Laboratories and makers of vacuum instruments need to shut a chamber off from its pump, gauge or gas line by hand. They need a manual right-angle vacuum valve that bolts between two DN40 CF flanges in any attitude. It must stay at any setting it is left in, without power. The gases are air, nitrogen, argon and helium. No grease or wear debris may reach the vacuum, and the seat seal must be replaceable with the valve still in the line.

The mating flanges follow ISO 3669: Ø69.9 x 12.7 mm, knife edge Ø41.9 mm, copper gasket Ø48.2 x 2 mm, six M6 bolts on Ø58.7 mm. Their bolt holes may stand at any angle.

The maker is a vacuum-hardware firm with machining, sheet-metal, welding, cleaning and leak-test shops. Its suppliers offer castings, forgings, mouldings, pressings, surface treatment and standard parts.

| Target | Limit |
|---|---|
| Yearly volume | 2,000 |
| Axis crossing to each flange face | 70 mm at most |
| Overall length, fully open | 195 mm at most |
| Mass | 2.6 kg at most |
| Flow when open, air, molecular | 20 l/s at least |
| Working pressure | 1 bar to 1e-8 mbar |
| Pressure across the shut valve | 1 bar, either way |
| Helium leak, shell and shut seat | 1e-9 mbar·l/s at most |
| Torque to shut | 2 N·m at most |
| Torque to survive at either end | 4 N·m |
| Turns, shut to open | 10 at most |
| Bake-out, shut | 120 °C |
| Bake-out, open, hand grip may be off | 180 °C |
| Life | 10,000 cycles |

---

**What air and hand put on the valve**

Across a seal of Ø39.6 mm, 1 bar gives 0.1 x π/4 x 39.6² = 123 N. Squeezing a rubber seat ring of that size takes an estimated 570 N, still to be measured. I size the drive for 700 N. The hand can do worse: 4 N·m on the chosen screw becomes about 3.1 kN at a thread friction of 0.15, so both ends of travel need solid stops.

**A poppet across the corner**

One port lies on the stem axis, under a flat seat. The other leaves the side of the barrel. Stock 38.1 x 1.65 mm tube sets a port bore of 34.8 mm, and both faces stand 62.5 mm from the crossing. That leaves 12.8 mm between the seated side ring and the top flange's rim, room for M6 nuts.

The poppet lifts 22.5 mm. Its face then stands 4.5 mm above the side port's axis, so it hides the upper part of the Ø32 throat. Clearing the throat takes 34 mm of lift. The table shows what that costs.

| Choice | Alternative | Why it loses | Taken |
|---|---|---|---|
| Stem seal | Sliding O-rings | Grease and room air ride in with each stroke | Edge-welded bellows |
| | Formed bellows | Moving a quarter of its length, it needs 90 mm; the valve grows by some 47 mm to 221 mm | |
| Lift | 34 mm | Higher poppet and more folds add 22 mm, knob travel 11.5 mm: 208 mm long | 22.5 mm |
| Seat | Soft metal | At some 100 N/mm round the seat it needs 12 kN, about 16 N·m | FKM O-ring |
| Screw | M12 x 1.75 | 22.5 / 1.75 = 12.9 turns | 1/2-10 Acme, 8.9 turns |
| | Two-start Acme | 8° lead angle slips below a friction of 0.14 | |
| Bonnet seal | FKM O-ring | Helium and air permeate from the room | Copper gasket |

**Keeping the bellows straight and untwisted**

The bellows has 22 folds of 0.12 mm diaphragm, 27 mm inside and 47 mm outside. It is 38 mm long free, 20.3 mm open and 42.8 mm shut, so each fold moves about 1 mm. Air, thread and grease stay on its inner side; vacuum surrounds it.

A bronze bush guides the Ø20 stem, with 17.5 mm of overlap left when shut. A 3 mm key stops rotation. The spindle pushes through a 10 mm ball in a wider dimple, so contact stays on the axis and little torque reaches the stem.

**A screw that stays where it is left**

The Acme thread has a pitch diameter of 11.4 mm and a lead of 2.54 mm: a lead angle of 4.0°, which locks down to a friction of 0.07. At a friction of 0.15, shutting takes 700 N x 5.7 mm x 0.23 = 0.9 N·m.

A retainer over the spindle's head pulls the stem back. Its thread is left-hand, so the drag of opening tightens it. Shutting under vacuum drags it the other way, with some 0.1 N·m; its tightening torque or a thread lock must be settled before release. Its top meets the drive nut: that is the open stop. The shut stop is the poppet's metal face on the seat.

**Squeezing the O-ring without trapping gas**

The 3.53 mm cord sits 2.8 mm deep, so metal contact fixes the squeeze at 0.73 / 3.53 = 21%. A dovetail holds the ring as the poppet lifts. A Ø1.2 cross hole vents both sides of the groove and passes 0.5 mm clear of the sealing floor.

**Sockets, turning flanges and a cover that lifts out**

The barrel is Ø66 outside and Ø50.8 inside. Pressure needs nothing like that wall; the side tube does. At the edge of its Ø37.4 socket the barrel still reaches √(33² − 18.7²) = 27.2 mm, just beyond the socket's floor at 27 mm. A plain square-ended tube therefore seats all round. A thin barrel would need a saddle cut.

Each port has a knife-edge insert welded to its tube and a loose bolt ring captive behind it. The ring turns to meet any hole pattern.

Twelve M5 bolts hold the bonnet. They give 12 x 14.2 / 165 = 1.03 mm² of bolt per mm of knife edge, against 0.92 for the DN40 flange. The Ø47 poppet and bellows lift out through the Ø50.8 bore while the body stays in the line.

**Pieces and how they are made**

Most pieces are round, and 2,000 a year suits bar turning. A cast body would need its own tooling and a guard against pores at this leak limit.

| Piece (count) | Material | Process and what it asks |
|---|---|---|
| Body (1) | 304 | Turned, side socket milled; seat skimmed after welding |
| Top flange (1), bonnet (1) | 304 | Turned, drilled; knife edges below the face, blind threads |
| Side tube (1) | 304 | Turned from tube; collet for the thin wall |
| Flange insert (2), bolt ring (2) | 304L | Turned, rings drilled and grooved; insert's edge cut last |
| Bonnet gasket (1) | OFHC copper | Stamped flat; the knife edges form its grooves |
| Bellows (1) | 316L | Stamped diaphragms, edge welded |
| Bellows adapter (2) | 304L | Turned; 0.8 mm weld lips |
| Poppet with stem (1) | 304 | Turned, cross hole drilled, key seat milled |
| Guide bush, retainer, drive nut (1 each) | Phosphor bronze | Turned; keyway broached through the bush |
| Spindle (1) | 17-4PH | Turned from aged bar, square milled; thread run-out |
| Knob hub (1) | Brass C360 | Turned; square broached through |
| Knob (1) | Bakelite | Compression moulded round the hub; 1.5° draft |

Bought: the FKM seat O-ring, thrust ball, guide key, twelve silver-plated M5 x 20 bolts, four M4 x 16 cap screws and the M5 flange nut.

**Building from the sealed side outward**

1. Weld side tube and top flange to the body, from inside and without filler, then skim the seat.
2. Slide on the bolt rings and weld the inserts. Leak test and electropolish, edges masked.
3. Press the key into the stem. Weld the bellows to its adapters, and these to poppet and bonnet.
4. Fit ball, greased spindle and retainer. Slip the bush over stem and key, then screw down the drive nut, which clamps the bush.
5. Fit the O-ring and a new gasket, lower the works with the poppet lifted, and tighten the bonnet crosswise.
6. Fit the knob, cycle and helium test.

**Against the brief**

| Target | Verdict |
|---|---|
| DN40 CF ports, any hole angle | Met; Ø69.9 x 12.7 mm, knife edge Ø41.9 mm, six Ø6.8 mm holes on Ø58.7 mm; both rings turn freely |
| Air, nitrogen, argon, helium | Met; none attacks the steel, copper or FKM |
| Stays where left, unpowered, in any attitude | Met, within the play of head and thread; the screw locks down to 0.07 friction |
| No grease or debris in the vacuum | Grease: met; thread and guide lie on the air side. Debris from the seat's own contact: to be tested |
| Seal change in the line | Met; twelve bolts and a new copper gasket each time |
| 2,000 a year | Processes suit it; not costed |
| Crossing to face, 70 mm | Met, 62.5 mm at both ports |
| Length, 195 mm | Met, 62.5 + 111.4 + 0.3 of end play = 174.2 mm |
| Mass, 2.6 kg | Met, 2.35 kg |
| Flow, 20 l/s | To be tested; about 23 l/s estimated |
| 1e-8 mbar; 1 bar either way | To be tested |
| Leak, 1e-9 mbar·l/s | Shell: to be tested. Seat: missed under lasting helium, by estimate; open with the buyer |
| Shutting torque, 2 N·m | To be tested; 0.9 N·m calculated |
| Survive 4 N·m | Not shown; the spindle's dimple must change, then be tested |
| Turns, 10 | Met, about 9.0 with the lost motion |
| Bake-out | To be tested; knob off above 150 °C |
| 10,000 cycles | To be tested; bellows stress range about 480 MPa estimated |

Flow is the least certain margin: a plain pipe of this bore and length passes only some 27 l/s, and the turn and poppet take more. I trade it for length; if the test falls short, the lift must grow, and ten turns leave room for some 2 mm. The FKM seat lets helium permeate in time: at a handbook 1e-7 cm²/s or so, 1 bar ends near 1e-6 mbar·l/s, far over the limit. A prompt reading only comes before that. The buyer must say whether the limit covers lasting helium; if so, the seat must be metal, with a stronger drive and the shutting torque limit raised from 2 to some 16 N·m. At 4 N·m the ball's contact reaches about 2.0 GPa, above the 1.6 GPa or so where 17-4PH first yields beneath the surface, so the dimple may bed in. Its radius must come down from 6 to 5.6 mm, which lowers the contact to about 1.5 GPa. The 0.3 mm end play costs 43° of lost knob motion, and thread play adds to it.

design.py (build123d, millimetres) builds the pieces and their assembly, and ends with product, the parts list, where each made piece names the folder of its shop programs. Its other words: bodies: what moves as one, the first standing still; joins: how the copies of a body hold; joints: a tree, each at 0 in the pose drawn; holds_by: the pair that keeps a setting, or hand, or load; stops: copies that meet at the end of a range; couples: gears, screws, belts and cables; springs: their two ends; order: each copy with the way it comes from, and how far; show: about six seconds of the product at work; stands: false if it is held, hung or bolted down; mounted: what a wall, door or bench holds; set: formed after fitting; yearly: how many are made in a year; spec: the ratings, loads, sizes and flows of such a product; lead: screwed in along its way; tolerances: datums, sizes and fits that matter, by piece.

FILE: design.py
"""Manual right-angle vacuum valve, bellows sealed, with two rotatable DN40 CF flanges. Drawn fully open."""
from math import radians, tan

from build123d import *


EDGE = 0.3  # broken edges and lead-ins
RIM = 0.5  # chamfer on flange rims and shaft ends
SLIP = 0.1  # play of spigots in their sockets
RUN = 0.05  # play of the stem in the guide bush, and of the bush in bonnet and drive nut

# Ports: rotatable DN40 CF flange, ISO 3669, on 1.5 inch tube
PORT = 62.5  # crossing of the axes to each flange face
BORE, TUBE_D = 34.8, 38.1
CF_D, CF_T, CF_RECESS, CF_SETBACK = 69.9, 12.7, 48.3, 7.7
CF_BOLTS, CF_HOLE, CF_CIRCLE = 6, 6.8, 58.7
KNIFE_D, KNIFE_TIP, KNIFE_FLOOR = 41.9, 0.65, 1.2  # every knife edge is cut with its floor: diameter +-0.1, tip +-0.05, Ra 0.8
KNIFE_OUTER, KNIFE_INNER = 20, 30  # flanks, to the face and to the axis
LEAK_W, LEAK_DEPTH = 1.5, 1
RING_BORE, TUBE_SOCKET = 38.6, 38.35  # both leave room for the tolerance of stock tube
INSERT_D = CF_RECESS - 0.15
KNIFE_HEEL = KNIFE_TIP + (INSERT_D - KNIFE_D) / 2 * tan(radians(KNIFE_OUTER))
KNIFE_FOOT_D = KNIFE_D - 2 * (KNIFE_FLOOR - KNIFE_TIP) * tan(radians(KNIFE_INNER))
TUBE_SETBACK, TUBE_START = 4.8, 27  # ends of the side tube, from the flange face and from the crossing
TUBE_L = PORT - TUBE_SETBACK - TUBE_START
NECK_D, NECK_L = 37.4, 8  # socket in the body, and the turned end of the tube
SEAT_RING_TURN, SIDE_RING_TURN, SIDE_RING_BACK = 24.5, -22, 7

# Body; levels are counted from the crossing towards the knob
BODY_D, CHAMBER_D = 66, 50.8  # the chamber's diameter
THROAT = 32  # opening behind the side tube
BODY_END, CONE_END = TUBE_SETBACK - PORT, -34.5
CONE_START = CONE_END + (BODY_D - TUBE_D) / 2  # 45 degrees
SEAT, BODY_TOP = -18, 22
SPIGOT_D, SPIGOT_L = 55, 3  # locates the top flange
FLANGE_D, FLANGE_T, BONNET_T = 74, 15, 12.7
BONNET_AT = BODY_TOP + FLANGE_T
BONNET_TOP = BONNET_AT + BONNET_T

# Bonnet joint: a copper gasket, as spread to its wall by two knife edges of the CF section, and bolts ISO 4017 M5
GASKET_D, GASKET_BORE, GASKET_T, BONNET_KNIFE_D = 57, 50, 2, 52.5
BONNET_FOOT_D = BONNET_KNIFE_D - (KNIFE_D - KNIFE_FOOT_D)
BONNET_HEEL_D = BONNET_KNIFE_D + 2 * (KNIFE_FLOOR - KNIFE_TIP) / tan(radians(KNIFE_OUTER))
BOLTS, BOLT_CIRCLE = 12, 64.5  # as much bolt section to each mm of knife edge as a DN40 CF flange has
BOLT_D, BOLT_PITCH, BOLT_CLEAR, BOLT_L, BOLT_FLATS, BOLT_HEAD_H = 5, 0.8, 5.5, 20, 8, 3.5

# Cap screws ISO 4762 M4 of the drive nut, and all blind threads
SCREW_D, SCREW_PITCH, SCREW_CLEAR, HEAD_D, HEAD_KEY = 4, 0.7, 4.5, 7, 3
NUT_SCREWS, NUT_CIRCLE, NUT_TURN, NUT_SCREW_L = 4, 38, 45, 16
TAP_DEPTH, TAP_DRILL_DEPTH, DRILL_POINT = 8.5, 10.5, 140

# FKM O-ring AS568-221, squeezed 21% to a metal stop, in a dovetail that it fills to 86%
SEAT_SEAL_ID, SEAT_CORD = 36.09, 3.53
DOVETAIL_MOUTH, DOVETAIL_DEPTH, DOVETAIL_ANGLE, DOVETAIL_LIP_R, DOVETAIL_ROOT_R = 3, 2.8, 66, 0.25, 0.7
DOVETAIL_D = SEAT_SEAL_ID + SEAT_CORD
DOVETAIL_FLOOR = DOVETAIL_MOUTH + 2 * DOVETAIL_DEPTH / tan(radians(DOVETAIL_ANGLE))
BLEED_D, BLEED_AT = 1.2, 1.7  # a cross hole through both flanks, clear of the sealing floor, vents each side of the ring
WELL_D, WELL_AT, WELL_DEPTH = 2.5, 14.5, 3.5  # opens the cross hole's inner end to the seat port

# Poppet and bellows
STROKE = 22.5
POPPET_D, POPPET_T = 47, 6.5
POPPET_AT = SEAT + STROKE
LIP, LIP_GAP, LIP_ROOT_D = 0.8, 1, 45  # the two weld lips of a bellows adapter
ADAPTER_T = 2 * LIP + LIP_GAP
REGISTER_D, REGISTER_H = 34, 1  # centres an adapter on the poppet and one on the bonnet
WELD_BOSS_H = 0.5  # brings the bonnet's seam out beyond its face
BELLOWS_FOLDS = 22  # each moves 1 mm, half of what stock diaphragms of this span are rated for
BELLOWS_ID, BELLOWS_PLY, BELLOWS_FREE = 27, 0.12, 38
BELLOWS_AT = POPPET_AT + POPPET_T + ADAPTER_T
BELLOWS_L = BONNET_AT - WELD_BOSS_H - ADAPTER_T - BELLOWS_AT

# Guide bush: it slips in, takes its angle from the key, and is then clamped by the drive nut
GUIDE_D, BUSH_D, BUSH_L, BUSH_HEAD_D, BUSH_HEAD_T = 20, 25, 43, 30, 6
OPEN_STOP = BONNET_TOP + BUSH_HEAD_T  # the drive nut's face on the bush
BUSH_AT = OPEN_STOP - BUSH_L
VENT_D, BUSH_VENT_AT, NUT_VENT_AT = 2, 21.5, 9  # with the keyway, they let the bellows breathe

# Key DIN 6885 A, sized to the bush's wall; should the coupling run dry, it stops the bellows' twist at 0.1 degree
KEY_W, KEY_L, KEY_SUNK, KEY_AT = 3, 10, 1.8, 31.5  # its middle, from the poppet's face
KEY_SEAT_W = KEY_W - 0.02  # tight fit P9 in the stem
KEY_FLOOR = (GUIDE_D - RUN) / 2 - KEY_SUNK
KEYWAY_W, KEYWAY_TO = 3.04, 11.4  # sliding fit D10 in the bush; its floor, from the axis

# Retainer over the spindle's head, M17 x 1 left-hand, so that opening tightens it; its top is the open stop
RETAINER_D, RETAINER_PITCH, RETAINER_L, RETAINER_BORE = 17, 1, 6.5, 13
RETAINER_NECK_D, RETAINER_NECK_L = 15.6, 1.5
RETAINER_HEAD_D, RETAINER_HEAD_T, RETAINER_FLATS = 19.5, 3, 18
RETAINER_AT = OPEN_STOP - RETAINER_HEAD_T
STEM_TOP = RETAINER_AT - POPPET_AT  # from the poppet's face

# Pivot in the stem: the ball lies still in its cup and touches the spindle's wider dimple on the axis only
SOCKET_D, SOCKET_DEPTH, SOCKET_THREAD_L = RETAINER_D - RETAINER_PITCH, 10.5, 8
BUTTON_D, BUTTON_T, END_PLAY = 15.7, 3, 0.3
BALL_D, BALL_ROOM_D, CUP_DEPTH, DIMPLE_R, DIMPLE_DEPTH = 10, 11, 3, 6, 1  # both depths +-0.05, for the end play
SPINDLE_AT = RETAINER_AT - RETAINER_L - END_PLAY - BUTTON_T
BALL_AT = SPINDLE_AT + DIMPLE_DEPTH - BALL_D / 2
BALL_ROOM_DEPTH = RETAINER_AT - BALL_AT + BALL_D / 2 - CUP_DEPTH

# Spindle (17-4PH, bought aged to H1025) and drive nut, thread 1/2-10 Acme 2G, ASME B1.5
THREAD_D, LEAD, FLANK = 12.7, 2.54, 14.5
SPINDLE_ROOT_D, NUT_BORE, NUT_ROOT_D, ROOT_W = 9.6, 10.2, 13.3, 0.85
THREAD_CHAMFER = 1.2
THREAD_START, THREAD_END = 10, 48  # from the spindle's thrust face
RELIEF_D, SHANK_D, SHANK_L = 9.2, 8, 13.5
SQUARE = 6  # in the hub; it carries the knob's torque
STUD_D, STUD_PITCH, STUD_L, STUD_NECK_D, STUD_NECK_L = 5, 0.8, 7, 3.9, 1.5
SPINDLE_L = THREAD_END + SHANK_L + STUD_L
CENTRE_DEPTH, CENTRE_ANGLE = 2, 60  # centre hole in the stud
NUT_D, NUT_T, NUT_BOSS_D, NUT_H = 46, 10, 23, 17
NUT_GAP = 0.3  # to the bonnet, so that the screws clamp the bush
NUT_AT, NUT_RECESS = BONNET_TOP + NUT_GAP, BUSH_HEAD_T - NUT_GAP

# Knob, and its hub, which a flange nut DIN 6923 M5 keeps on the square
KNOB_D, KNOB_H, KNOB_ROUND = 57, 13, 2
FLUTES, FLUTE_R, FLUTE_DEPTH, LOBE_ROUND = 8, 6, 3.2, 2.5
KNOB_WALL, KNOB_BOSS_D, KNOB_HOLLOW_D, DRAFT = 4, 23, 43, 1.5  # cored from below
HUB_D, HUB_H, KNURL_D, HUB_BORE = 16, 1, 14, 6.2  # collar, knurl and pilot for the broach
ANCHOR_D, ANCHOR_W = 12, 2  # groove that the phenolic fills
KNOB_NUT_D, KNOB_NUT_RIM, KNOB_NUT_FLATS, KNOB_NUT_H = 11.8, 1, 8, 5
HUB_AT = SPINDLE_AT + THREAD_END

UP = (Align.CENTER, Align.CENTER, Align.MIN)
DOWN = (Align.CENTER, Align.CENTER, Align.MAX)


def rims(builder, d, *levels):
    """The circular edges of diameter d that lie at these levels."""
    circles = builder.edges().filter_by(GeomType.CIRCLE)
    return [e for e in circles if abs(2 * e.radius - d) < 1e-3 and any(abs(e.arc_center.Z - z) < 1e-3 for z in levels)]


def drilled_hole(d, depth):
    """A blind hole from z = 0 down to the drill's point."""
    with BuildPart() as hole:
        with BuildSketch(Plane.XZ):
            Polygon((0, 0), (0, -depth), (d / 2, d / 2 / tan(radians(DRILL_POINT / 2)) - depth), (d / 2, 0), align=None)
        revolve(axis=Axis.Z)
    return hole.part


def tapped_hole(d, pitch):
    """A blind thread from z = 0 downward."""
    with BuildPart() as hole:
        add(drilled_hole(d - pitch, TAP_DRILL_DEPTH))
        Cylinder(d / 2, TAP_DEPTH, align=DOWN)
    return hole.part


def knife_recess(inner_d):
    """The room for half of the bonnet gasket, from z = 0 downward."""
    with BuildPart() as recess:
        with BuildSketch(Plane.XZ):
            Polygon((inner_d / 2, 0), (inner_d / 2, -KNIFE_FLOOR), (BONNET_FOOT_D / 2, -KNIFE_FLOOR), (BONNET_KNIFE_D / 2, -KNIFE_TIP),
                    (BONNET_HEEL_D / 2, -KNIFE_FLOOR), (GASKET_D / 2, -KNIFE_FLOOR), (GASKET_D / 2, 0), align=None)
        revolve(axis=Axis.Z)
    return recess.part


def thread_turn(root_d, mouth_d):
    """One right-hand turn of a trapezoidal groove that starts on +x at z = 0."""
    mouth_w = ROOT_W + abs(mouth_d - root_d) * tan(radians(FLANK))
    with BuildPart() as turn:
        with BuildLine():
            Helix(LEAD, LEAD, root_d / 2)
        with BuildSketch(Plane.XZ):
            Polygon((root_d / 2, -ROOT_W / 2), (mouth_d / 2, -mouth_w / 2),
                    (mouth_d / 2, mouth_w / 2), (root_d / 2, ROOT_W / 2), align=None)
        sweep(is_frenet=True)
    return turn.part


def make_body():
    """Barrel, cone and the neck of the seat port in one."""
    with BuildPart() as body:
        with BuildSketch(Plane.XZ):
            Polygon((BORE / 2, BODY_END), (TUBE_D / 2, BODY_END), (TUBE_D / 2, CONE_END), (BODY_D / 2, CONE_START),
                    (BODY_D / 2, BODY_TOP), (BORE / 2, BODY_TOP), align=None)
        revolve(axis=Axis.Z)
        with Locations((0, 0, BODY_TOP)):
            Cylinder((SPIGOT_D - SLIP) / 2, SPIGOT_L, align=UP)
        chamfer(rims(body, SPIGOT_D - SLIP, BODY_TOP + SPIGOT_L), EDGE)
        with Locations((0, 0, SEAT)):  # the chamber's floor is the seat
            Cylinder(CHAMBER_D / 2, PORT, align=UP, mode=Mode.SUBTRACT)
        chamfer(rims(body, BORE, SEAT), EDGE)
        with Locations(Rot(0, 90, 0)):  # side port
            Cylinder(THROAT / 2, PORT, align=UP, mode=Mode.SUBTRACT)
            with Locations((0, 0, TUBE_START)):
                Cylinder(NECK_D / 2, PORT, align=UP, mode=Mode.SUBTRACT)
    return body.part


def make_top_flange():
    with BuildPart() as flange:
        Cylinder(FLANGE_D / 2, FLANGE_T, align=UP)
        Hole(CHAMBER_D / 2)
        Cylinder(SPIGOT_D / 2, SPIGOT_L, align=UP, mode=Mode.SUBTRACT)
        with Locations((0, 0, FLANGE_T)):
            add(knife_recess(GASKET_BORE), mode=Mode.SUBTRACT)
            with PolarLocations(BOLT_CIRCLE / 2, BOLTS):
                add(tapped_hole(BOLT_D, BOLT_PITCH), mode=Mode.SUBTRACT)
        chamfer(rims(flange, FLANGE_D, 0), RIM)
        chamfer(rims(flange, FLANGE_D, FLANGE_T) + rims(flange, SPIGOT_D, 0), EDGE)
    return flange.part


def make_side_tube():
    with BuildPart() as tube:
        with BuildSketch(Plane.XZ):
            Polygon((BORE / 2, 0), ((NECK_D - SLIP) / 2, 0), ((NECK_D - SLIP) / 2, NECK_L),
                    (TUBE_D / 2, NECK_L + RIM), (TUBE_D / 2, TUBE_L), (BORE / 2, TUBE_L), align=None)
        revolve(axis=Axis.Z)
    return tube.part


def make_insert():
    """Knife edge of a DN40 CF flange; z = 0 is the face of the seated bolt ring."""
    with BuildPart() as insert:
        with BuildSketch(Plane.XZ):
            Polygon((BORE / 2, -CF_SETBACK), (INSERT_D / 2, -CF_SETBACK), (INSERT_D / 2, -KNIFE_HEEL),
                    (KNIFE_D / 2, -KNIFE_TIP), (KNIFE_FOOT_D / 2, -KNIFE_FLOOR), (BORE / 2, -KNIFE_FLOOR), align=None)
        revolve(axis=Axis.Z)
        with Locations((0, 0, -TUBE_SETBACK)):
            Cylinder(TUBE_SOCKET / 2, CF_SETBACK, align=DOWN, mode=Mode.SUBTRACT)
        chamfer(rims(insert, INSERT_D, -CF_SETBACK), RIM)
    return insert.part


def make_bolt_ring():
    with BuildPart() as ring:
        Cylinder(CF_D / 2, CF_T, align=DOWN)
        CounterBoreHole(RING_BORE / 2, CF_RECESS / 2, CF_SETBACK)
        with PolarLocations(CF_CIRCLE / 2, CF_BOLTS, 180 / CF_BOLTS):
            Hole(CF_HOLE / 2)
        chamfer(rims(ring, CF_D, 0, -CF_T), RIM)
        chamfer(rims(ring, CF_HOLE, 0, -CF_T), EDGE)
        Box(CF_D, LEAK_W, LEAK_DEPTH, align=DOWN, mode=Mode.SUBTRACT)  # leak-test grooves
    return ring.part


def make_bonnet():
    with BuildPart() as bonnet:
        Cylinder(FLANGE_D / 2, BONNET_T, align=UP)
        add(Rot(180, 0, 0) * knife_recess(POPPET_D), mode=Mode.SUBTRACT)
        Cylinder(POPPET_D / 2, WELD_BOSS_H, align=DOWN)
        Cylinder((REGISTER_D - SLIP) / 2, WELD_BOSS_H + REGISTER_H, align=DOWN)
        Hole(BUSH_D / 2)
        with PolarLocations(BOLT_CIRCLE / 2, BOLTS):
            Hole(BOLT_CLEAR / 2)
        with Locations((0, 0, BONNET_T)), PolarLocations(NUT_CIRCLE / 2, NUT_SCREWS, NUT_TURN):
            add(tapped_hole(SCREW_D, SCREW_PITCH), mode=Mode.SUBTRACT)
        chamfer(rims(bonnet, FLANGE_D, BONNET_T) + rims(bonnet, BUSH_D, BONNET_T), RIM)
        chamfer(rims(bonnet, FLANGE_D, 0), EDGE)
    return bonnet.part


def make_gasket():
    """As bitten by the knife edges; z = 0 is its middle."""
    with BuildPart() as gasket:
        add(knife_recess(GASKET_BORE))
        mirror(about=Plane.XY)
        Cylinder(FLANGE_D / 2, GASKET_T, mode=Mode.INTERSECT)
    return gasket.part


def make_poppet():
    """Poppet and stem in one; z = 0 is the face that lands on the seat."""
    with BuildPart() as poppet:
        Cylinder(POPPET_D / 2, POPPET_T, align=UP)
        Cylinder((REGISTER_D - SLIP) / 2, POPPET_T + REGISTER_H, align=UP)
        Cylinder((GUIDE_D - RUN) / 2, STEM_TOP, align=UP)
        with Locations((0, 0, STEM_TOP)):
            Hole(RETAINER_D / 2, SOCKET_THREAD_L)
            Hole(SOCKET_D / 2, SOCKET_DEPTH)
            Hole(BALL_ROOM_D / 2, BALL_ROOM_DEPTH)
        with Locations((0, 0, BALL_AT - POPPET_AT)):
            Sphere(BALL_D / 2, mode=Mode.SUBTRACT)
        chamfer(rims(poppet, POPPET_D, 0), RIM)
        chamfer(rims(poppet, GUIDE_D - RUN, STEM_TOP), EDGE)
        with BuildSketch(Plane.XZ), Locations((DOVETAIL_D / 2, 0)):
            Polygon((-DOVETAIL_MOUTH / 2, 0), (DOVETAIL_MOUTH / 2, 0),
                    (DOVETAIL_FLOOR / 2, DOVETAIL_DEPTH), (-DOVETAIL_FLOOR / 2, DOVETAIL_DEPTH), align=None)
        revolve(axis=Axis.Z, mode=Mode.SUBTRACT)
        for side in -1, 1:
            fillet(rims(poppet, DOVETAIL_D + side * DOVETAIL_MOUTH, 0), DOVETAIL_LIP_R)
            fillet(rims(poppet, DOVETAIL_D + side * DOVETAIL_FLOOR, DOVETAIL_DEPTH), DOVETAIL_ROOT_R)
        add(Pos(WELL_AT, 0) * Rot(180, 0, 0) * drilled_hole(WELL_D, WELL_DEPTH), mode=Mode.SUBTRACT)
        add(Pos(POPPET_D / 2, 0, BLEED_AT) * Rot(0, 90, 0) * drilled_hole(BLEED_D, POPPET_D / 2 - WELL_AT), mode=Mode.SUBTRACT)
        with BuildSketch(Plane.YZ.offset(KEY_FLOOR)), Locations((0, KEY_AT)):
            SlotOverall(KEY_L, KEY_SEAT_W, rotation=90)
        extrude(amount=KEY_W, mode=Mode.SUBTRACT)
    return poppet.part


def make_adapter():
    with BuildPart() as adapter:
        Cylinder(LIP_ROOT_D / 2, ADAPTER_T, align=UP)
        with Locations((0, 0, 0), (0, 0, LIP + LIP_GAP)):
            Cylinder(POPPET_D / 2, LIP, align=UP)
        Hole(REGISTER_D / 2)
        chamfer(rims(adapter, REGISTER_D, 0, ADAPTER_T), EDGE)
    return adapter.part


def make_bellows():
    with BuildPart() as bellows:
        Cylinder(POPPET_D / 2, BELLOWS_L, align=UP)
        Hole(BELLOWS_ID / 2)
    return bellows.part


def make_guide_bush():
    with BuildPart() as bush:
        Cylinder((BUSH_D - RUN) / 2, BUSH_L, align=UP)
        with Locations((0, 0, BUSH_L)):
            Cylinder((BUSH_HEAD_D - RUN) / 2, BUSH_HEAD_T, align=DOWN)
        Hole(GUIDE_D / 2)
        chamfer(rims(bush, GUIDE_D, 0, BUSH_L) + rims(bush, BUSH_D - RUN, 0) + rims(bush, BUSH_HEAD_D - RUN, BUSH_L), EDGE)
        with Locations((KEYWAY_TO / 2, 0)):
            Box(KEYWAY_TO, KEYWAY_W, BUSH_L, align=UP, mode=Mode.SUBTRACT)
        with BuildSketch(Plane.YZ), Locations((0, BUSH_VENT_AT)):
            Circle(VENT_D / 2)
        extrude(amount=BUSH_D, mode=Mode.SUBTRACT)
    return bush.part


def make_retainer():
    """z = 0 is the shoulder that seats on the stem's end."""
    with BuildPart() as retainer:
        with BuildSketch():
            Circle(RETAINER_HEAD_D / 2)
            Rectangle(RETAINER_HEAD_D, RETAINER_FLATS, mode=Mode.INTERSECT)
        extrude(amount=RETAINER_HEAD_T)
        Cylinder(RETAINER_NECK_D / 2, RETAINER_NECK_L, align=DOWN)
        with Locations((0, 0, -RETAINER_NECK_L)):
            Cylinder(RETAINER_D / 2, RETAINER_L - RETAINER_NECK_L, align=DOWN)
        chamfer(rims(retainer, RETAINER_D, -RETAINER_L), RIM)
        Hole(RETAINER_BORE / 2)
    return retainer.part


def make_spindle():
    groove = thread_turn(SPINDLE_ROOT_D, THREAD_D + RIM)
    with BuildPart() as spindle:
        with Locations((0, 0, THREAD_START)):
            Cylinder(THREAD_D / 2, THREAD_END - THREAD_START, align=UP)
        chamfer(rims(spindle, THREAD_D, THREAD_START, THREAD_END), THREAD_CHAMFER)
        for turn in range(-1, int((THREAD_END - THREAD_START) / LEAD) + 2):
            add(Pos(0, 0, THREAD_START + turn * LEAD) * groove, mode=Mode.SUBTRACT)
        Cylinder(BUTTON_D / 2, BUTTON_T, align=UP)
        Cylinder(RELIEF_D / 2, THREAD_START, align=UP)
        with Locations((0, 0, DIMPLE_DEPTH - DIMPLE_R)):
            Sphere(DIMPLE_R, mode=Mode.SUBTRACT)
        with Locations((0, 0, THREAD_END)):
            Cylinder(SHANK_D / 2, SHANK_L, align=UP)
        chamfer(rims(spindle, SHANK_D, THREAD_END + SHANK_L), RIM)
        with BuildSketch(Plane.XY.offset(THREAD_END)):
            Circle(THREAD_D / 2)
            Rectangle(SQUARE - SLIP, SQUARE - SLIP, mode=Mode.SUBTRACT)
        extrude(amount=SHANK_L, mode=Mode.SUBTRACT)
        with Locations((0, 0, SPINDLE_L)):
            Cylinder(STUD_NECK_D / 2, STUD_L, align=DOWN)
            Cylinder(STUD_D / 2, STUD_L - STUD_NECK_L, align=DOWN)
            Cone(0, CENTRE_DEPTH * tan(radians(CENTRE_ANGLE / 2)), CENTRE_DEPTH, align=DOWN, mode=Mode.SUBTRACT)
        chamfer(rims(spindle, STUD_D, SPINDLE_L), RIM)
    return spindle.part


def make_drive_nut():
    """z = 0 is the face towards the bonnet."""
    groove = thread_turn(NUT_ROOT_D, NUT_BORE - RIM)
    crest = NUT_RECESS + (SPINDLE_AT + THREAD_START + LEAD / 2 - OPEN_STOP) % LEAD  # of the spindle, on +x
    with BuildPart() as nut:
        Cylinder(NUT_D / 2, NUT_T, align=UP)
        Cylinder(NUT_BOSS_D / 2, NUT_H, align=UP)
        chamfer(rims(nut, NUT_D, NUT_T) + rims(nut, NUT_BOSS_D, NUT_H), RIM)
        Cylinder(BUSH_HEAD_D / 2, NUT_RECESS, align=UP, mode=Mode.SUBTRACT)
        Hole(NUT_BORE / 2)
        chamfer(rims(nut, NUT_BORE, NUT_RECESS, NUT_H), THREAD_CHAMFER)
        with PolarLocations(NUT_CIRCLE / 2, NUT_SCREWS, NUT_TURN):
            Hole(SCREW_CLEAR / 2)
        with Locations((NUT_VENT_AT, 0)):
            Hole(VENT_D / 2)
        for turn in range(-2, int((NUT_H - NUT_RECESS) / LEAD) + 1):
            add(Pos(0, 0, crest + turn * LEAD) * groove, mode=Mode.SUBTRACT)
    return nut.part


def make_hub():
    # the knurl that holds it in the knob is drawn plain
    with BuildPart() as hub:
        Cylinder(HUB_D / 2, HUB_H, align=UP)
        Cylinder(ANCHOR_D / 2, HUB_H + ANCHOR_W, align=UP)
        with Locations((0, 0, HUB_H + ANCHOR_W)):
            Cylinder(KNURL_D / 2, KNOB_H - ANCHOR_W, align=UP)
        Hole(HUB_BORE / 2)
        Box(SQUARE, SQUARE, HUB_H + KNOB_H, align=UP, mode=Mode.SUBTRACT)
        chamfer(rims(hub, HUB_D, 0), EDGE)
    return hub.part


def make_knob():
    with BuildPart() as knob:
        with BuildSketch() as outline:
            Circle(KNOB_D / 2)
            with PolarLocations(KNOB_D / 2 + FLUTE_R - FLUTE_DEPTH, FLUTES, 180 / FLUTES):
                Circle(FLUTE_R, mode=Mode.SUBTRACT)
            fillet(outline.vertices().filter_by(lambda corner: abs(corner.Y) > 1), LOBE_ROUND)
        extrude(amount=KNOB_H)
        draft(knob.faces().filter_by(GeomType.CYLINDER), Plane.XY, DRAFT)
        fillet(knob.edges().group_by(Axis.Z)[-1], KNOB_ROUND)
        with BuildSketch():
            Circle(KNOB_HOLLOW_D / 2)
        extrude(amount=KNOB_H - KNOB_WALL, taper=DRAFT, mode=Mode.SUBTRACT)
        with BuildSketch(Plane((0, 0, KNOB_H - KNOB_WALL), z_dir=(0, 0, -1))):
            Circle(KNOB_BOSS_D / 2)
        extrude(amount=KNOB_H - KNOB_WALL, taper=DRAFT)
        fillet(knob.edges().filter_by_position(Axis.Z, KNOB_H - KNOB_WALL - SLIP, KNOB_H - KNOB_WALL + SLIP), KNOB_ROUND)
        add(Pos(0, 0, -HUB_H) * make_hub(), mode=Mode.SUBTRACT)
        Hole(ANCHOR_D / 2)
    return knob.part


def make_o_ring():
    # drawn round, as sold; the seat flattens it
    with BuildPart() as ring:
        Torus(DOVETAIL_D / 2, SEAT_CORD / 2)
    return ring.part


def make_ball():
    with BuildPart() as ball:
        Sphere(BALL_D / 2)
    return ball.part


def make_key():
    with BuildPart() as key:
        with BuildSketch():
            SlotOverall(KEY_L, KEY_W)
        extrude(amount=KEY_W)
        chamfer(key.edges().filter_by(Plane.XY), 0.2)
    return key.part


def make_cap_screw():
    with BuildPart() as screw:
        Cylinder(HEAD_D / 2, SCREW_D, align=UP)
        Cylinder(SCREW_D / 2, NUT_SCREW_L, align=DOWN)
        chamfer(rims(screw, HEAD_D, SCREW_D) + rims(screw, SCREW_D, -NUT_SCREW_L), 0.4)
        with BuildSketch(Plane.XY.offset(SCREW_D)):
            RegularPolygon(HEAD_KEY / 2, 6, major_radius=False)
        extrude(amount=-2.2, mode=Mode.SUBTRACT)
    return screw.part


def make_bolt():
    with BuildPart() as bolt:
        with BuildSketch():
            RegularPolygon(BOLT_FLATS / 2, 6, major_radius=False)
        extrude(amount=BOLT_HEAD_H)
        Cone(BOLT_FLATS / 2 + BOLT_HEAD_H, BOLT_FLATS / 2 - SLIP, BOLT_HEAD_H, align=UP, mode=Mode.INTERSECT)
        Cylinder(BOLT_D / 2, BOLT_L, align=DOWN)
        chamfer(rims(bolt, BOLT_D, -BOLT_L), RIM)
    return bolt.part


def make_knob_nut():
    with BuildPart() as nut:
        with BuildSketch():
            RegularPolygon(KNOB_NUT_FLATS / 2, 6, major_radius=False)
        extrude(amount=KNOB_NUT_H)
        Cone(KNOB_NUT_FLATS / 2 + KNOB_NUT_H, KNOB_NUT_FLATS / 2 - SLIP, KNOB_NUT_H, align=UP, mode=Mode.INTERSECT)
        Cylinder(KNOB_NUT_D / 2, KNOB_NUT_RIM, align=UP)
        Hole(STUD_D / 2)
    return nut.part


AXIS_Z = FLANGE_D / 2
SEAT_PORT = Pos(0, 0, AXIS_Z) * Rot(90, 0, 0)
SIDE_PORT = Pos(0, 0, AXIS_Z) * Rot(0, 90, 0)
AWAY = Rot(0, 0, 180)  # key and cross hole look away from the side port


def level(y):
    """A place on the stem's axis."""
    return Pos(0, y, AXIS_Z) * Rot(-90, 0, 0)


def held(d, z, **band):
    """A tolerance on the face that passes through diameter d at height z of its piece."""
    return {"at": [0, d / 2, z], **band}


def limits(datums, *features):
    return {"general": "ISO 2768-mK", "datums": datums, "features": list(features)}


if __name__ == "__main__":
    insert, bolt_ring, adapter = make_insert(), make_bolt_ring(), make_adapter()
    bonnet_screw, nut_screw = make_bolt(), make_cap_screw()
    assembly = Compound(children=[
        level(0) * make_body(),  # Body-1
        level(BODY_TOP) * make_top_flange(),  # Top flange-1
        SIDE_PORT * Pos(0, 0, TUBE_START) * make_side_tube(),  # Side tube-1
        *[port * Pos(0, 0, PORT) * insert for port in (SEAT_PORT, SIDE_PORT)],  # Flange insert
        SEAT_PORT * Pos(0, 0, PORT) * Rot(0, 0, SEAT_RING_TURN) * bolt_ring,  # Bolt ring-1
        SIDE_PORT * Pos(0, 0, PORT - SIDE_RING_BACK) * Rot(0, 0, SIDE_RING_TURN) * bolt_ring,  # Bolt ring-2
        level(BONNET_AT) * make_gasket(),  # Bonnet gasket-1
        level(BONNET_AT) * make_bonnet(),  # Bonnet-1
        *[level(BONNET_TOP) * place * Rot(0, 0, 30) * bonnet_screw for place in PolarLocations(BOLT_CIRCLE / 2, BOLTS)],  # Bonnet screw
        level(BUSH_AT) * AWAY * make_guide_bush(),  # Guide bush-1
        level(POPPET_AT + KEY_AT) * AWAY * Pos(KEY_FLOOR, 0, 0) * Rot(0, 90, 0) * make_key(),  # Guide key-1
        level(POPPET_AT) * AWAY * make_poppet(),  # Poppet-1
        level(POPPET_AT + DOVETAIL_DEPTH - SEAT_CORD / 2) * make_o_ring(),  # Seat O-ring-1
        level(BELLOWS_AT - ADAPTER_T) * adapter,  # Bellows adapter-1
        level(BELLOWS_AT + BELLOWS_L) * adapter,  # Bellows adapter-2
        level(BELLOWS_AT) * make_bellows(),  # Bellows-1
        level(BALL_AT) * make_ball(),  # Thrust ball-1
        level(SPINDLE_AT) * make_spindle(),  # Spindle-1
        level(RETAINER_AT) * make_retainer(),  # Retainer-1
        level(NUT_AT) * make_drive_nut(),  # Drive nut-1
        *[level(NUT_AT + NUT_T) * place * nut_screw for place in PolarLocations(NUT_CIRCLE / 2, NUT_SCREWS, NUT_TURN)],  # Nut screw
        level(HUB_AT) * make_hub(),  # Knob hub-1
        level(HUB_AT + HUB_H) * make_knob(),  # Knob-1
        level(HUB_AT + HUB_H + KNOB_H) * make_knob_nut(),  # Knob nut-1
    ])

SHUT = 360 * STROKE / LEAD  # degrees of the knob, clockwise
OUT, IN, SIDE = [0, 1, 0], [0, -1, 0], [1, 0, 0]
CROSSING = [0, 0, AXIS_Z]
WETTED = ["Body-1", "Top flange-1", "Side tube-1", "Flange insert-1", "Flange insert-2", "Bonnet-1",
          "Bonnet gasket-1", "Bellows-1", "Bellows adapter-1", "Bellows adapter-2", "Poppet-1", "Seat O-ring-1"]
SEAT_RING_SLIDE = -CONE_END - (RING_BORE - TUBE_D) / 2 - (PORT - CF_T)  # until the ring meets the cone
SIDE_RING_SLIDE = FLANGE_D / 2 - (PORT - SIDE_RING_BACK - CF_T)  # until the ring meets the top flange

product = {
    "name": "Manual right-angle vacuum valve, DN40 CF",
    "yearly": 2000,
    "pieces": {
        "Body": {"folder": "body", "material": "stainless steel 304", "finish": "polished stainless steel"},
        "Top flange": {"folder": "top_flange", "material": "stainless steel 304", "finish": "polished stainless steel"},
        "Side tube": {"folder": "side_tube", "material": "stainless steel 304", "finish": "polished stainless steel"},
        "Flange insert": {"folder": "insert", "material": "stainless steel 304L", "finish": "polished stainless steel"},
        "Bolt ring": {"folder": "bolt_ring", "material": "stainless steel 304L", "finish": "stainless steel"},
        "Bonnet": {"folder": "bonnet", "material": "stainless steel 304", "finish": "stainless steel"},
        "Bonnet gasket": {"folder": "gasket", "material": "copper OFHC", "finish": "copper", "set": True},
        "Poppet": {"folder": "poppet", "material": "stainless steel 304", "finish": "stainless steel"},
        "Bellows adapter": {"folder": "adapter", "material": "stainless steel 304L", "finish": "stainless steel"},
        "Bellows": {"folder": "bellows", "material": "stainless steel 316L", "finish": "stainless steel"},
        "Guide bush": {"folder": "guide_bush", "material": "phosphor bronze", "finish": "bronze"},
        "Retainer": {"folder": "retainer", "material": "phosphor bronze", "finish": "bronze"},
        "Drive nut": {"folder": "drive_nut", "material": "phosphor bronze", "finish": "bronze"},
        "Spindle": {"folder": "spindle", "material": "stainless steel 17-4PH", "finish": "stainless steel"},
        "Knob hub": {"folder": "hub", "material": "brass C360", "finish": "brass"},
        "Knob": {"folder": "knob", "material": "bakelite", "finish": "black plastic"},
        "Seat O-ring": {"bought": f"ORING {SEAT_SEAL_ID}x{SEAT_CORD}", "material": "rubber FKM", "finish": "black rubber"},
        # grade A4-80, silver plated against galling
        "Bonnet screw": {"bought": f"ISO4017 M{BOLT_D}x{BOLT_L}", "material": "stainless steel 316", "finish": "stainless steel"},
        "Nut screw": {"bought": f"ISO4762 M{SCREW_D}x{NUT_SCREW_L}", "material": "stainless steel 304", "finish": "stainless steel"},
        "Knob nut": {"bought": f"flange nut M{STUD_D}, smooth, A2, DIN 6923", "material": "stainless steel 304", "finish": "stainless steel",
                     "grams": 2.1, "threads": [{"male": False, "d": STUD_D, "pitch": STUD_PITCH, "from": [0, 0, 0], "to": [0, 0, KNOB_NUT_H]}]},
        "Guide key": {"bought": f"parallel key DIN6885 A {KEY_W} x {KEY_W} x {KEY_L}, A4", "material": "stainless steel 316",
                      "finish": "stainless steel", "grams": 0.66},
        "Thrust ball": {"bought": f"BALL {BALL_D}"},
    },
    "bodies": {
        "housing": ["Body-1"],
        "poppet": ["Poppet-1", "Guide key-1", "Seat O-ring-1", "Bellows adapter-1", "Thrust ball-1", "Retainer-1"],
        "spindle": ["Spindle-1", "Knob hub-1", "Knob-1", "Knob nut-1"],
        "seat ring": ["Bolt ring-1"],
        "side ring": ["Bolt ring-2"],
    },
    "joins": [
        # TIG from the vacuum side, without filler
        ["Side tube-1", "Body-1", "weld"], ["Top flange-1", "Body-1", "weld"],
        ["Flange insert-1", "Body-1", "weld"], ["Flange insert-2", "Side tube-1", "weld"],
        # laser welds round the lips
        ["Bellows-1", "Bellows adapter-2", "weld"],
        ["Bellows adapter-1", "Poppet-1", "weld"], ["Bellows adapter-2", "Bonnet-1", "weld"],
        ["Guide key-1", "Poppet-1", "press"], ["Knob-1", "Knob hub-1", "overmould"],
    ],
    "joints": [
        {"name": "lift", "type": "slide", "on": "housing", "moves": "poppet", "at": [0, BUSH_AT, AXIS_Z], "axis": IN, "range": [0, STROKE]},
        {"name": "knob", "type": "hinge", "on": "poppet", "moves": "spindle", "at": [0, SPINDLE_AT, AXIS_Z], "axis": IN, "range": [0, SHUT]},
        # the rings lie loose but captive, until the bolts of the user's line clamp them to their inserts
        {"name": "seat ring", "type": "turn-slide", "on": "housing", "moves": "seat ring", "at": CROSSING, "axis": IN,
         "range": [SEAT_RING_SLIDE, 0], "holds_by": "hand"},
        {"name": "side ring", "type": "turn-slide", "on": "housing", "moves": "side ring", "at": CROSSING, "axis": SIDE,
         "range": [SIDE_RING_SLIDE, SIDE_RING_BACK], "holds_by": "hand"},
    ],
    "couples": [{"follows": "lift", "drive": "knob", "ratio": LEAD / 360, "between": ["Drive nut-1", "Spindle-1"]}],
    "stops": [
        {"joint": "lift", "at": 0, "between": ["Retainer-1", "Drive nut-1"]},
        {"joint": "lift", "at": STROKE, "between": ["Poppet-1", "Body-1"]},
        {"joint": "seat ring.slide", "at": 0, "between": ["Bolt ring-1", "Flange insert-1"]},
        {"joint": "seat ring.slide", "at": SEAT_RING_SLIDE, "between": ["Bolt ring-1", "Body-1"]},
        {"joint": "side ring.slide", "at": SIDE_RING_BACK, "between": ["Bolt ring-2", "Flange insert-2"]},
        {"joint": "side ring.slide", "at": SIDE_RING_SLIDE, "between": ["Bolt ring-2", "Top flange-1"]},
    ],
    # the bellows is the stem's seal: it follows the poppet and is no return spring
    "springs": [{"copy": "Bellows-1", "from": ["housing", [0, BELLOWS_AT + BELLOWS_L, AXIS_Z]], "to": ["poppet", [0, BELLOWS_AT, AXIS_Z]]}],
    "order": [
        {"put": ["Body-1"]},
        {"put": ["Side tube-1"], "from": SIDE, "travel": 20},
        {"put": ["Top flange-1"], "from": OUT, "travel": 20},
        {"put": ["Bolt ring-1"], "from": IN, "travel": 30},
        {"put": ["Flange insert-1"], "from": IN, "travel": 20},
        {"put": ["Bolt ring-2"], "from": SIDE, "travel": 30},
        {"put": ["Flange insert-2"], "from": SIDE, "travel": 20},
        {"group": "stem", "steps": [
            {"put": ["Poppet-1"]},
            {"put": ["Guide key-1"], "from": [-1, 0, 0], "travel": 20}]},
        {"group": "capsule", "steps": [
            {"put": ["Bellows-1"]},
            {"put": ["Bellows adapter-2"], "from": OUT, "travel": 10},
            {"put": ["Bellows adapter-1"], "from": IN, "travel": 10},
            {"put": ["@stem"], "from": IN, "travel": 50}]},
        {"group": "handle", "steps": [
            {"put": ["Knob hub-1"]},
            {"put": ["Knob-1"], "from": OUT, "travel": 20}]},  # not pushed on: it leaves the mould round its hub
        {"group": "works", "steps": [
            {"put": ["Bonnet-1"]},
            {"put": ["@capsule"], "from": IN, "travel": 45},
            # ball, spindle, stem and key take PFPE grease rated for 250 C, all on the air side
            {"put": ["Thrust ball-1"], "from": OUT, "travel": 25},
            {"put": ["Spindle-1"], "from": OUT, "travel": 25},
            {"put": ["Retainer-1"], "from": OUT, "travel": 70},
            {"put": ["Guide bush-1"], "from": OUT, "travel": 105},
            {"put": ["Drive nut-1"], "from": OUT, "travel": 65, "lead": LEAD, "at": CROSSING},
            {"put": [f"Nut screw-{n + 1}" for n in range(NUT_SCREWS)], "from": OUT, "travel": 75},
            {"put": ["Seat O-ring-1"], "from": IN, "travel": 10}]},
        {"put": ["Bonnet gasket-1"], "from": OUT, "travel": 10},
        {"put": ["@works"], "from": OUT, "travel": 45},
        {"put": [f"Bonnet screw-{n + 1}" for n in range(BOLTS)], "from": OUT, "travel": 90},
        {"put": ["@handle"], "from": OUT, "travel": 25},
        {"put": ["Knob nut-1"], "from": OUT, "travel": 15},
    ],
    "show": [
        {"move": {"side ring.slide": SIDE_RING_BACK}, "seconds": 0.8},
        {"move": {"knob": SHUT}, "seconds": 2.6},
        {"move": {"knob": 0}, "seconds": 2.6},
    ],
    "stands": False,
    "mounted": ["Flange insert-1", "Flange insert-2"],  # each is clamped between its ring and the user's copper gasket
    "tolerances": {
        "Body": limits([[0, BODY_D / 2 - 2, BODY_TOP], [0, CHAMBER_D / 2, 0]],
                       held(DOVETAIL_D, SEAT, place=0.05, ra=0.4), held(SPIGOT_D - SLIP, BODY_TOP + 1, size="h9"),
                       held(TUBE_D, BODY_END + 1, size="h10"), {"at": [TUBE_START + 2, 0, NECK_D / 2], "size": "H10"}),
        "Top flange": limits([[0, FLANGE_D / 2 - 1, FLANGE_T], [0, GASKET_D / 2, FLANGE_T - KNIFE_TIP]],
                             held(SPIGOT_D, 1, size="H9"), held(GASKET_D, FLANGE_T - KNIFE_TIP, size="H9"),
                             held(GASKET_D - 1, FLANGE_T - KNIFE_FLOOR, place=0.025, ra=0.8)),
        "Side tube": limits([[0, BORE / 2 + RIM, 0], [0, (NECK_D - SLIP) / 2, 1]], held(NECK_D - SLIP, 1, size="h9")),
        "Flange insert": limits([[0, KNIFE_D / 2, -CF_SETBACK], [0, INSERT_D / 2, -TUBE_SETBACK]],
                                held(INSERT_D, -TUBE_SETBACK, size="h9"), held(TUBE_SOCKET, 1 - CF_SETBACK, size="H10"),
                                held(TUBE_D, -KNIFE_FLOOR, place=0.025, ra=0.8)),
        "Bolt ring": limits([[0, CF_D / 2 - 1, 0], [0, CF_RECESS / 2, -CF_SETBACK / 2]],
                            held(CF_RECESS, -CF_SETBACK / 2, size=[0, 0.1]), held(KNIFE_D, -CF_SETBACK, place=0.025)),
        "Bonnet": limits([[0, FLANGE_D / 2 - 1, 0], [0, GASKET_D / 2, KNIFE_TIP]],
                         held(BUSH_D, BONNET_T / 2, size="H8"), held(GASKET_D, KNIFE_TIP, size="H9"),
                         held(REGISTER_D - SLIP, -WELD_BOSS_H - REGISTER_H / 2, size="h9"),
                         held(GASKET_D - 1, KNIFE_FLOOR, place=0.025, ra=0.8)),
        "Poppet": limits([[0, WELL_AT, 0], [0, (GUIDE_D - RUN) / 2, KEY_AT]],
                         held(GUIDE_D - RUN, STEM_TOP / 3, size="h7", ra=0.8), held(DOVETAIL_D, DOVETAIL_DEPTH, place=0.05, ra=0.4),
                         held(REGISTER_D - SLIP, POPPET_T + REGISTER_H / 2, size="h9"), held(SOCKET_D, STEM_TOP - SOCKET_DEPTH + 1, size="H10"),
                         held(RETAINER_D + 1, STEM_TOP, place=0.05)),
        "Bellows adapter": limits([[0, LIP_ROOT_D / 2, 0], [0, REGISTER_D / 2, LIP]], held(REGISTER_D, LIP, size="H9")),
        "Guide bush": limits([[0, BUSH_D / 2 + 1, BUSH_L - BUSH_HEAD_T], [0, (BUSH_D - RUN) / 2, BUSH_L / 2]],
                             held(GUIDE_D, BUSH_L / 2, size="H8", ra=0.8), held(BUSH_D - RUN, BUSH_L / 2, size="h8"),
                             held(BUSH_HEAD_D - RUN, BUSH_L - 1, size="h8"), held(BUSH_D, BUSH_L, place=0.05)),
        "Retainer": limits([[0, RETAINER_D / 2, 0], [0, RETAINER_BORE / 2, -RETAINER_L / 2]],
                           held(RETAINER_BORE, -RETAINER_L / 2, size="H11"), held(RETAINER_BORE + 1, -RETAINER_L, place=0.05, ra=0.8)),
        "Spindle": limits([[0, BUTTON_D / 2 - 1, 0], [0, BUTTON_D / 2, 1]], held(BUTTON_D, 1, size="h10"),
                          held(BUTTON_D - 1, BUTTON_T, place=0.05, ra=0.8)),
        "Drive nut": limits([[0, BUSH_D / 2, NUT_RECESS], [0, BUSH_HEAD_D / 2, 1]], held(BUSH_HEAD_D, 1, size="H8")),
    },
    "spec": {
        "mates": [["Bolt ring-1", "CF40 flange", [0, -PORT, AXIS_Z], IN], ["Bolt ring-2", "CF40 flange", [PORT, 0, AXIS_Z], SIDE]],
        "vacuum": WETTED, "wetted": WETTED, "meets": ["air", "N2", "Ar", "He"], "mbar": 1e-9, "bar": 1,
        "bake_c": 200, "range_c": [5, 150], "celsius": [5, 150],  # above 150 it is baked open, with the knob off
        "grams": 2350,
        "loads": [{"in": "Body-1", "bar": 1}, {"joint": "knob", "newton_metres": 5}],
        "work": [{"drive": "knob", "by": "hand", "out": "lift", "travel": STROKE, "newtons": 700}],
        "flows": [{"of": "vacuum", "bar": 1, "in": [0, 3 - PORT, AXIS_Z], "out": [PORT - 3, 0, AXIS_Z],
                   "open": {"knob": 0}, "shut": {"knob": SHUT}, "bore": THROAT}],  # about 23 l/s of air in molecular flow, face to face
    },
}
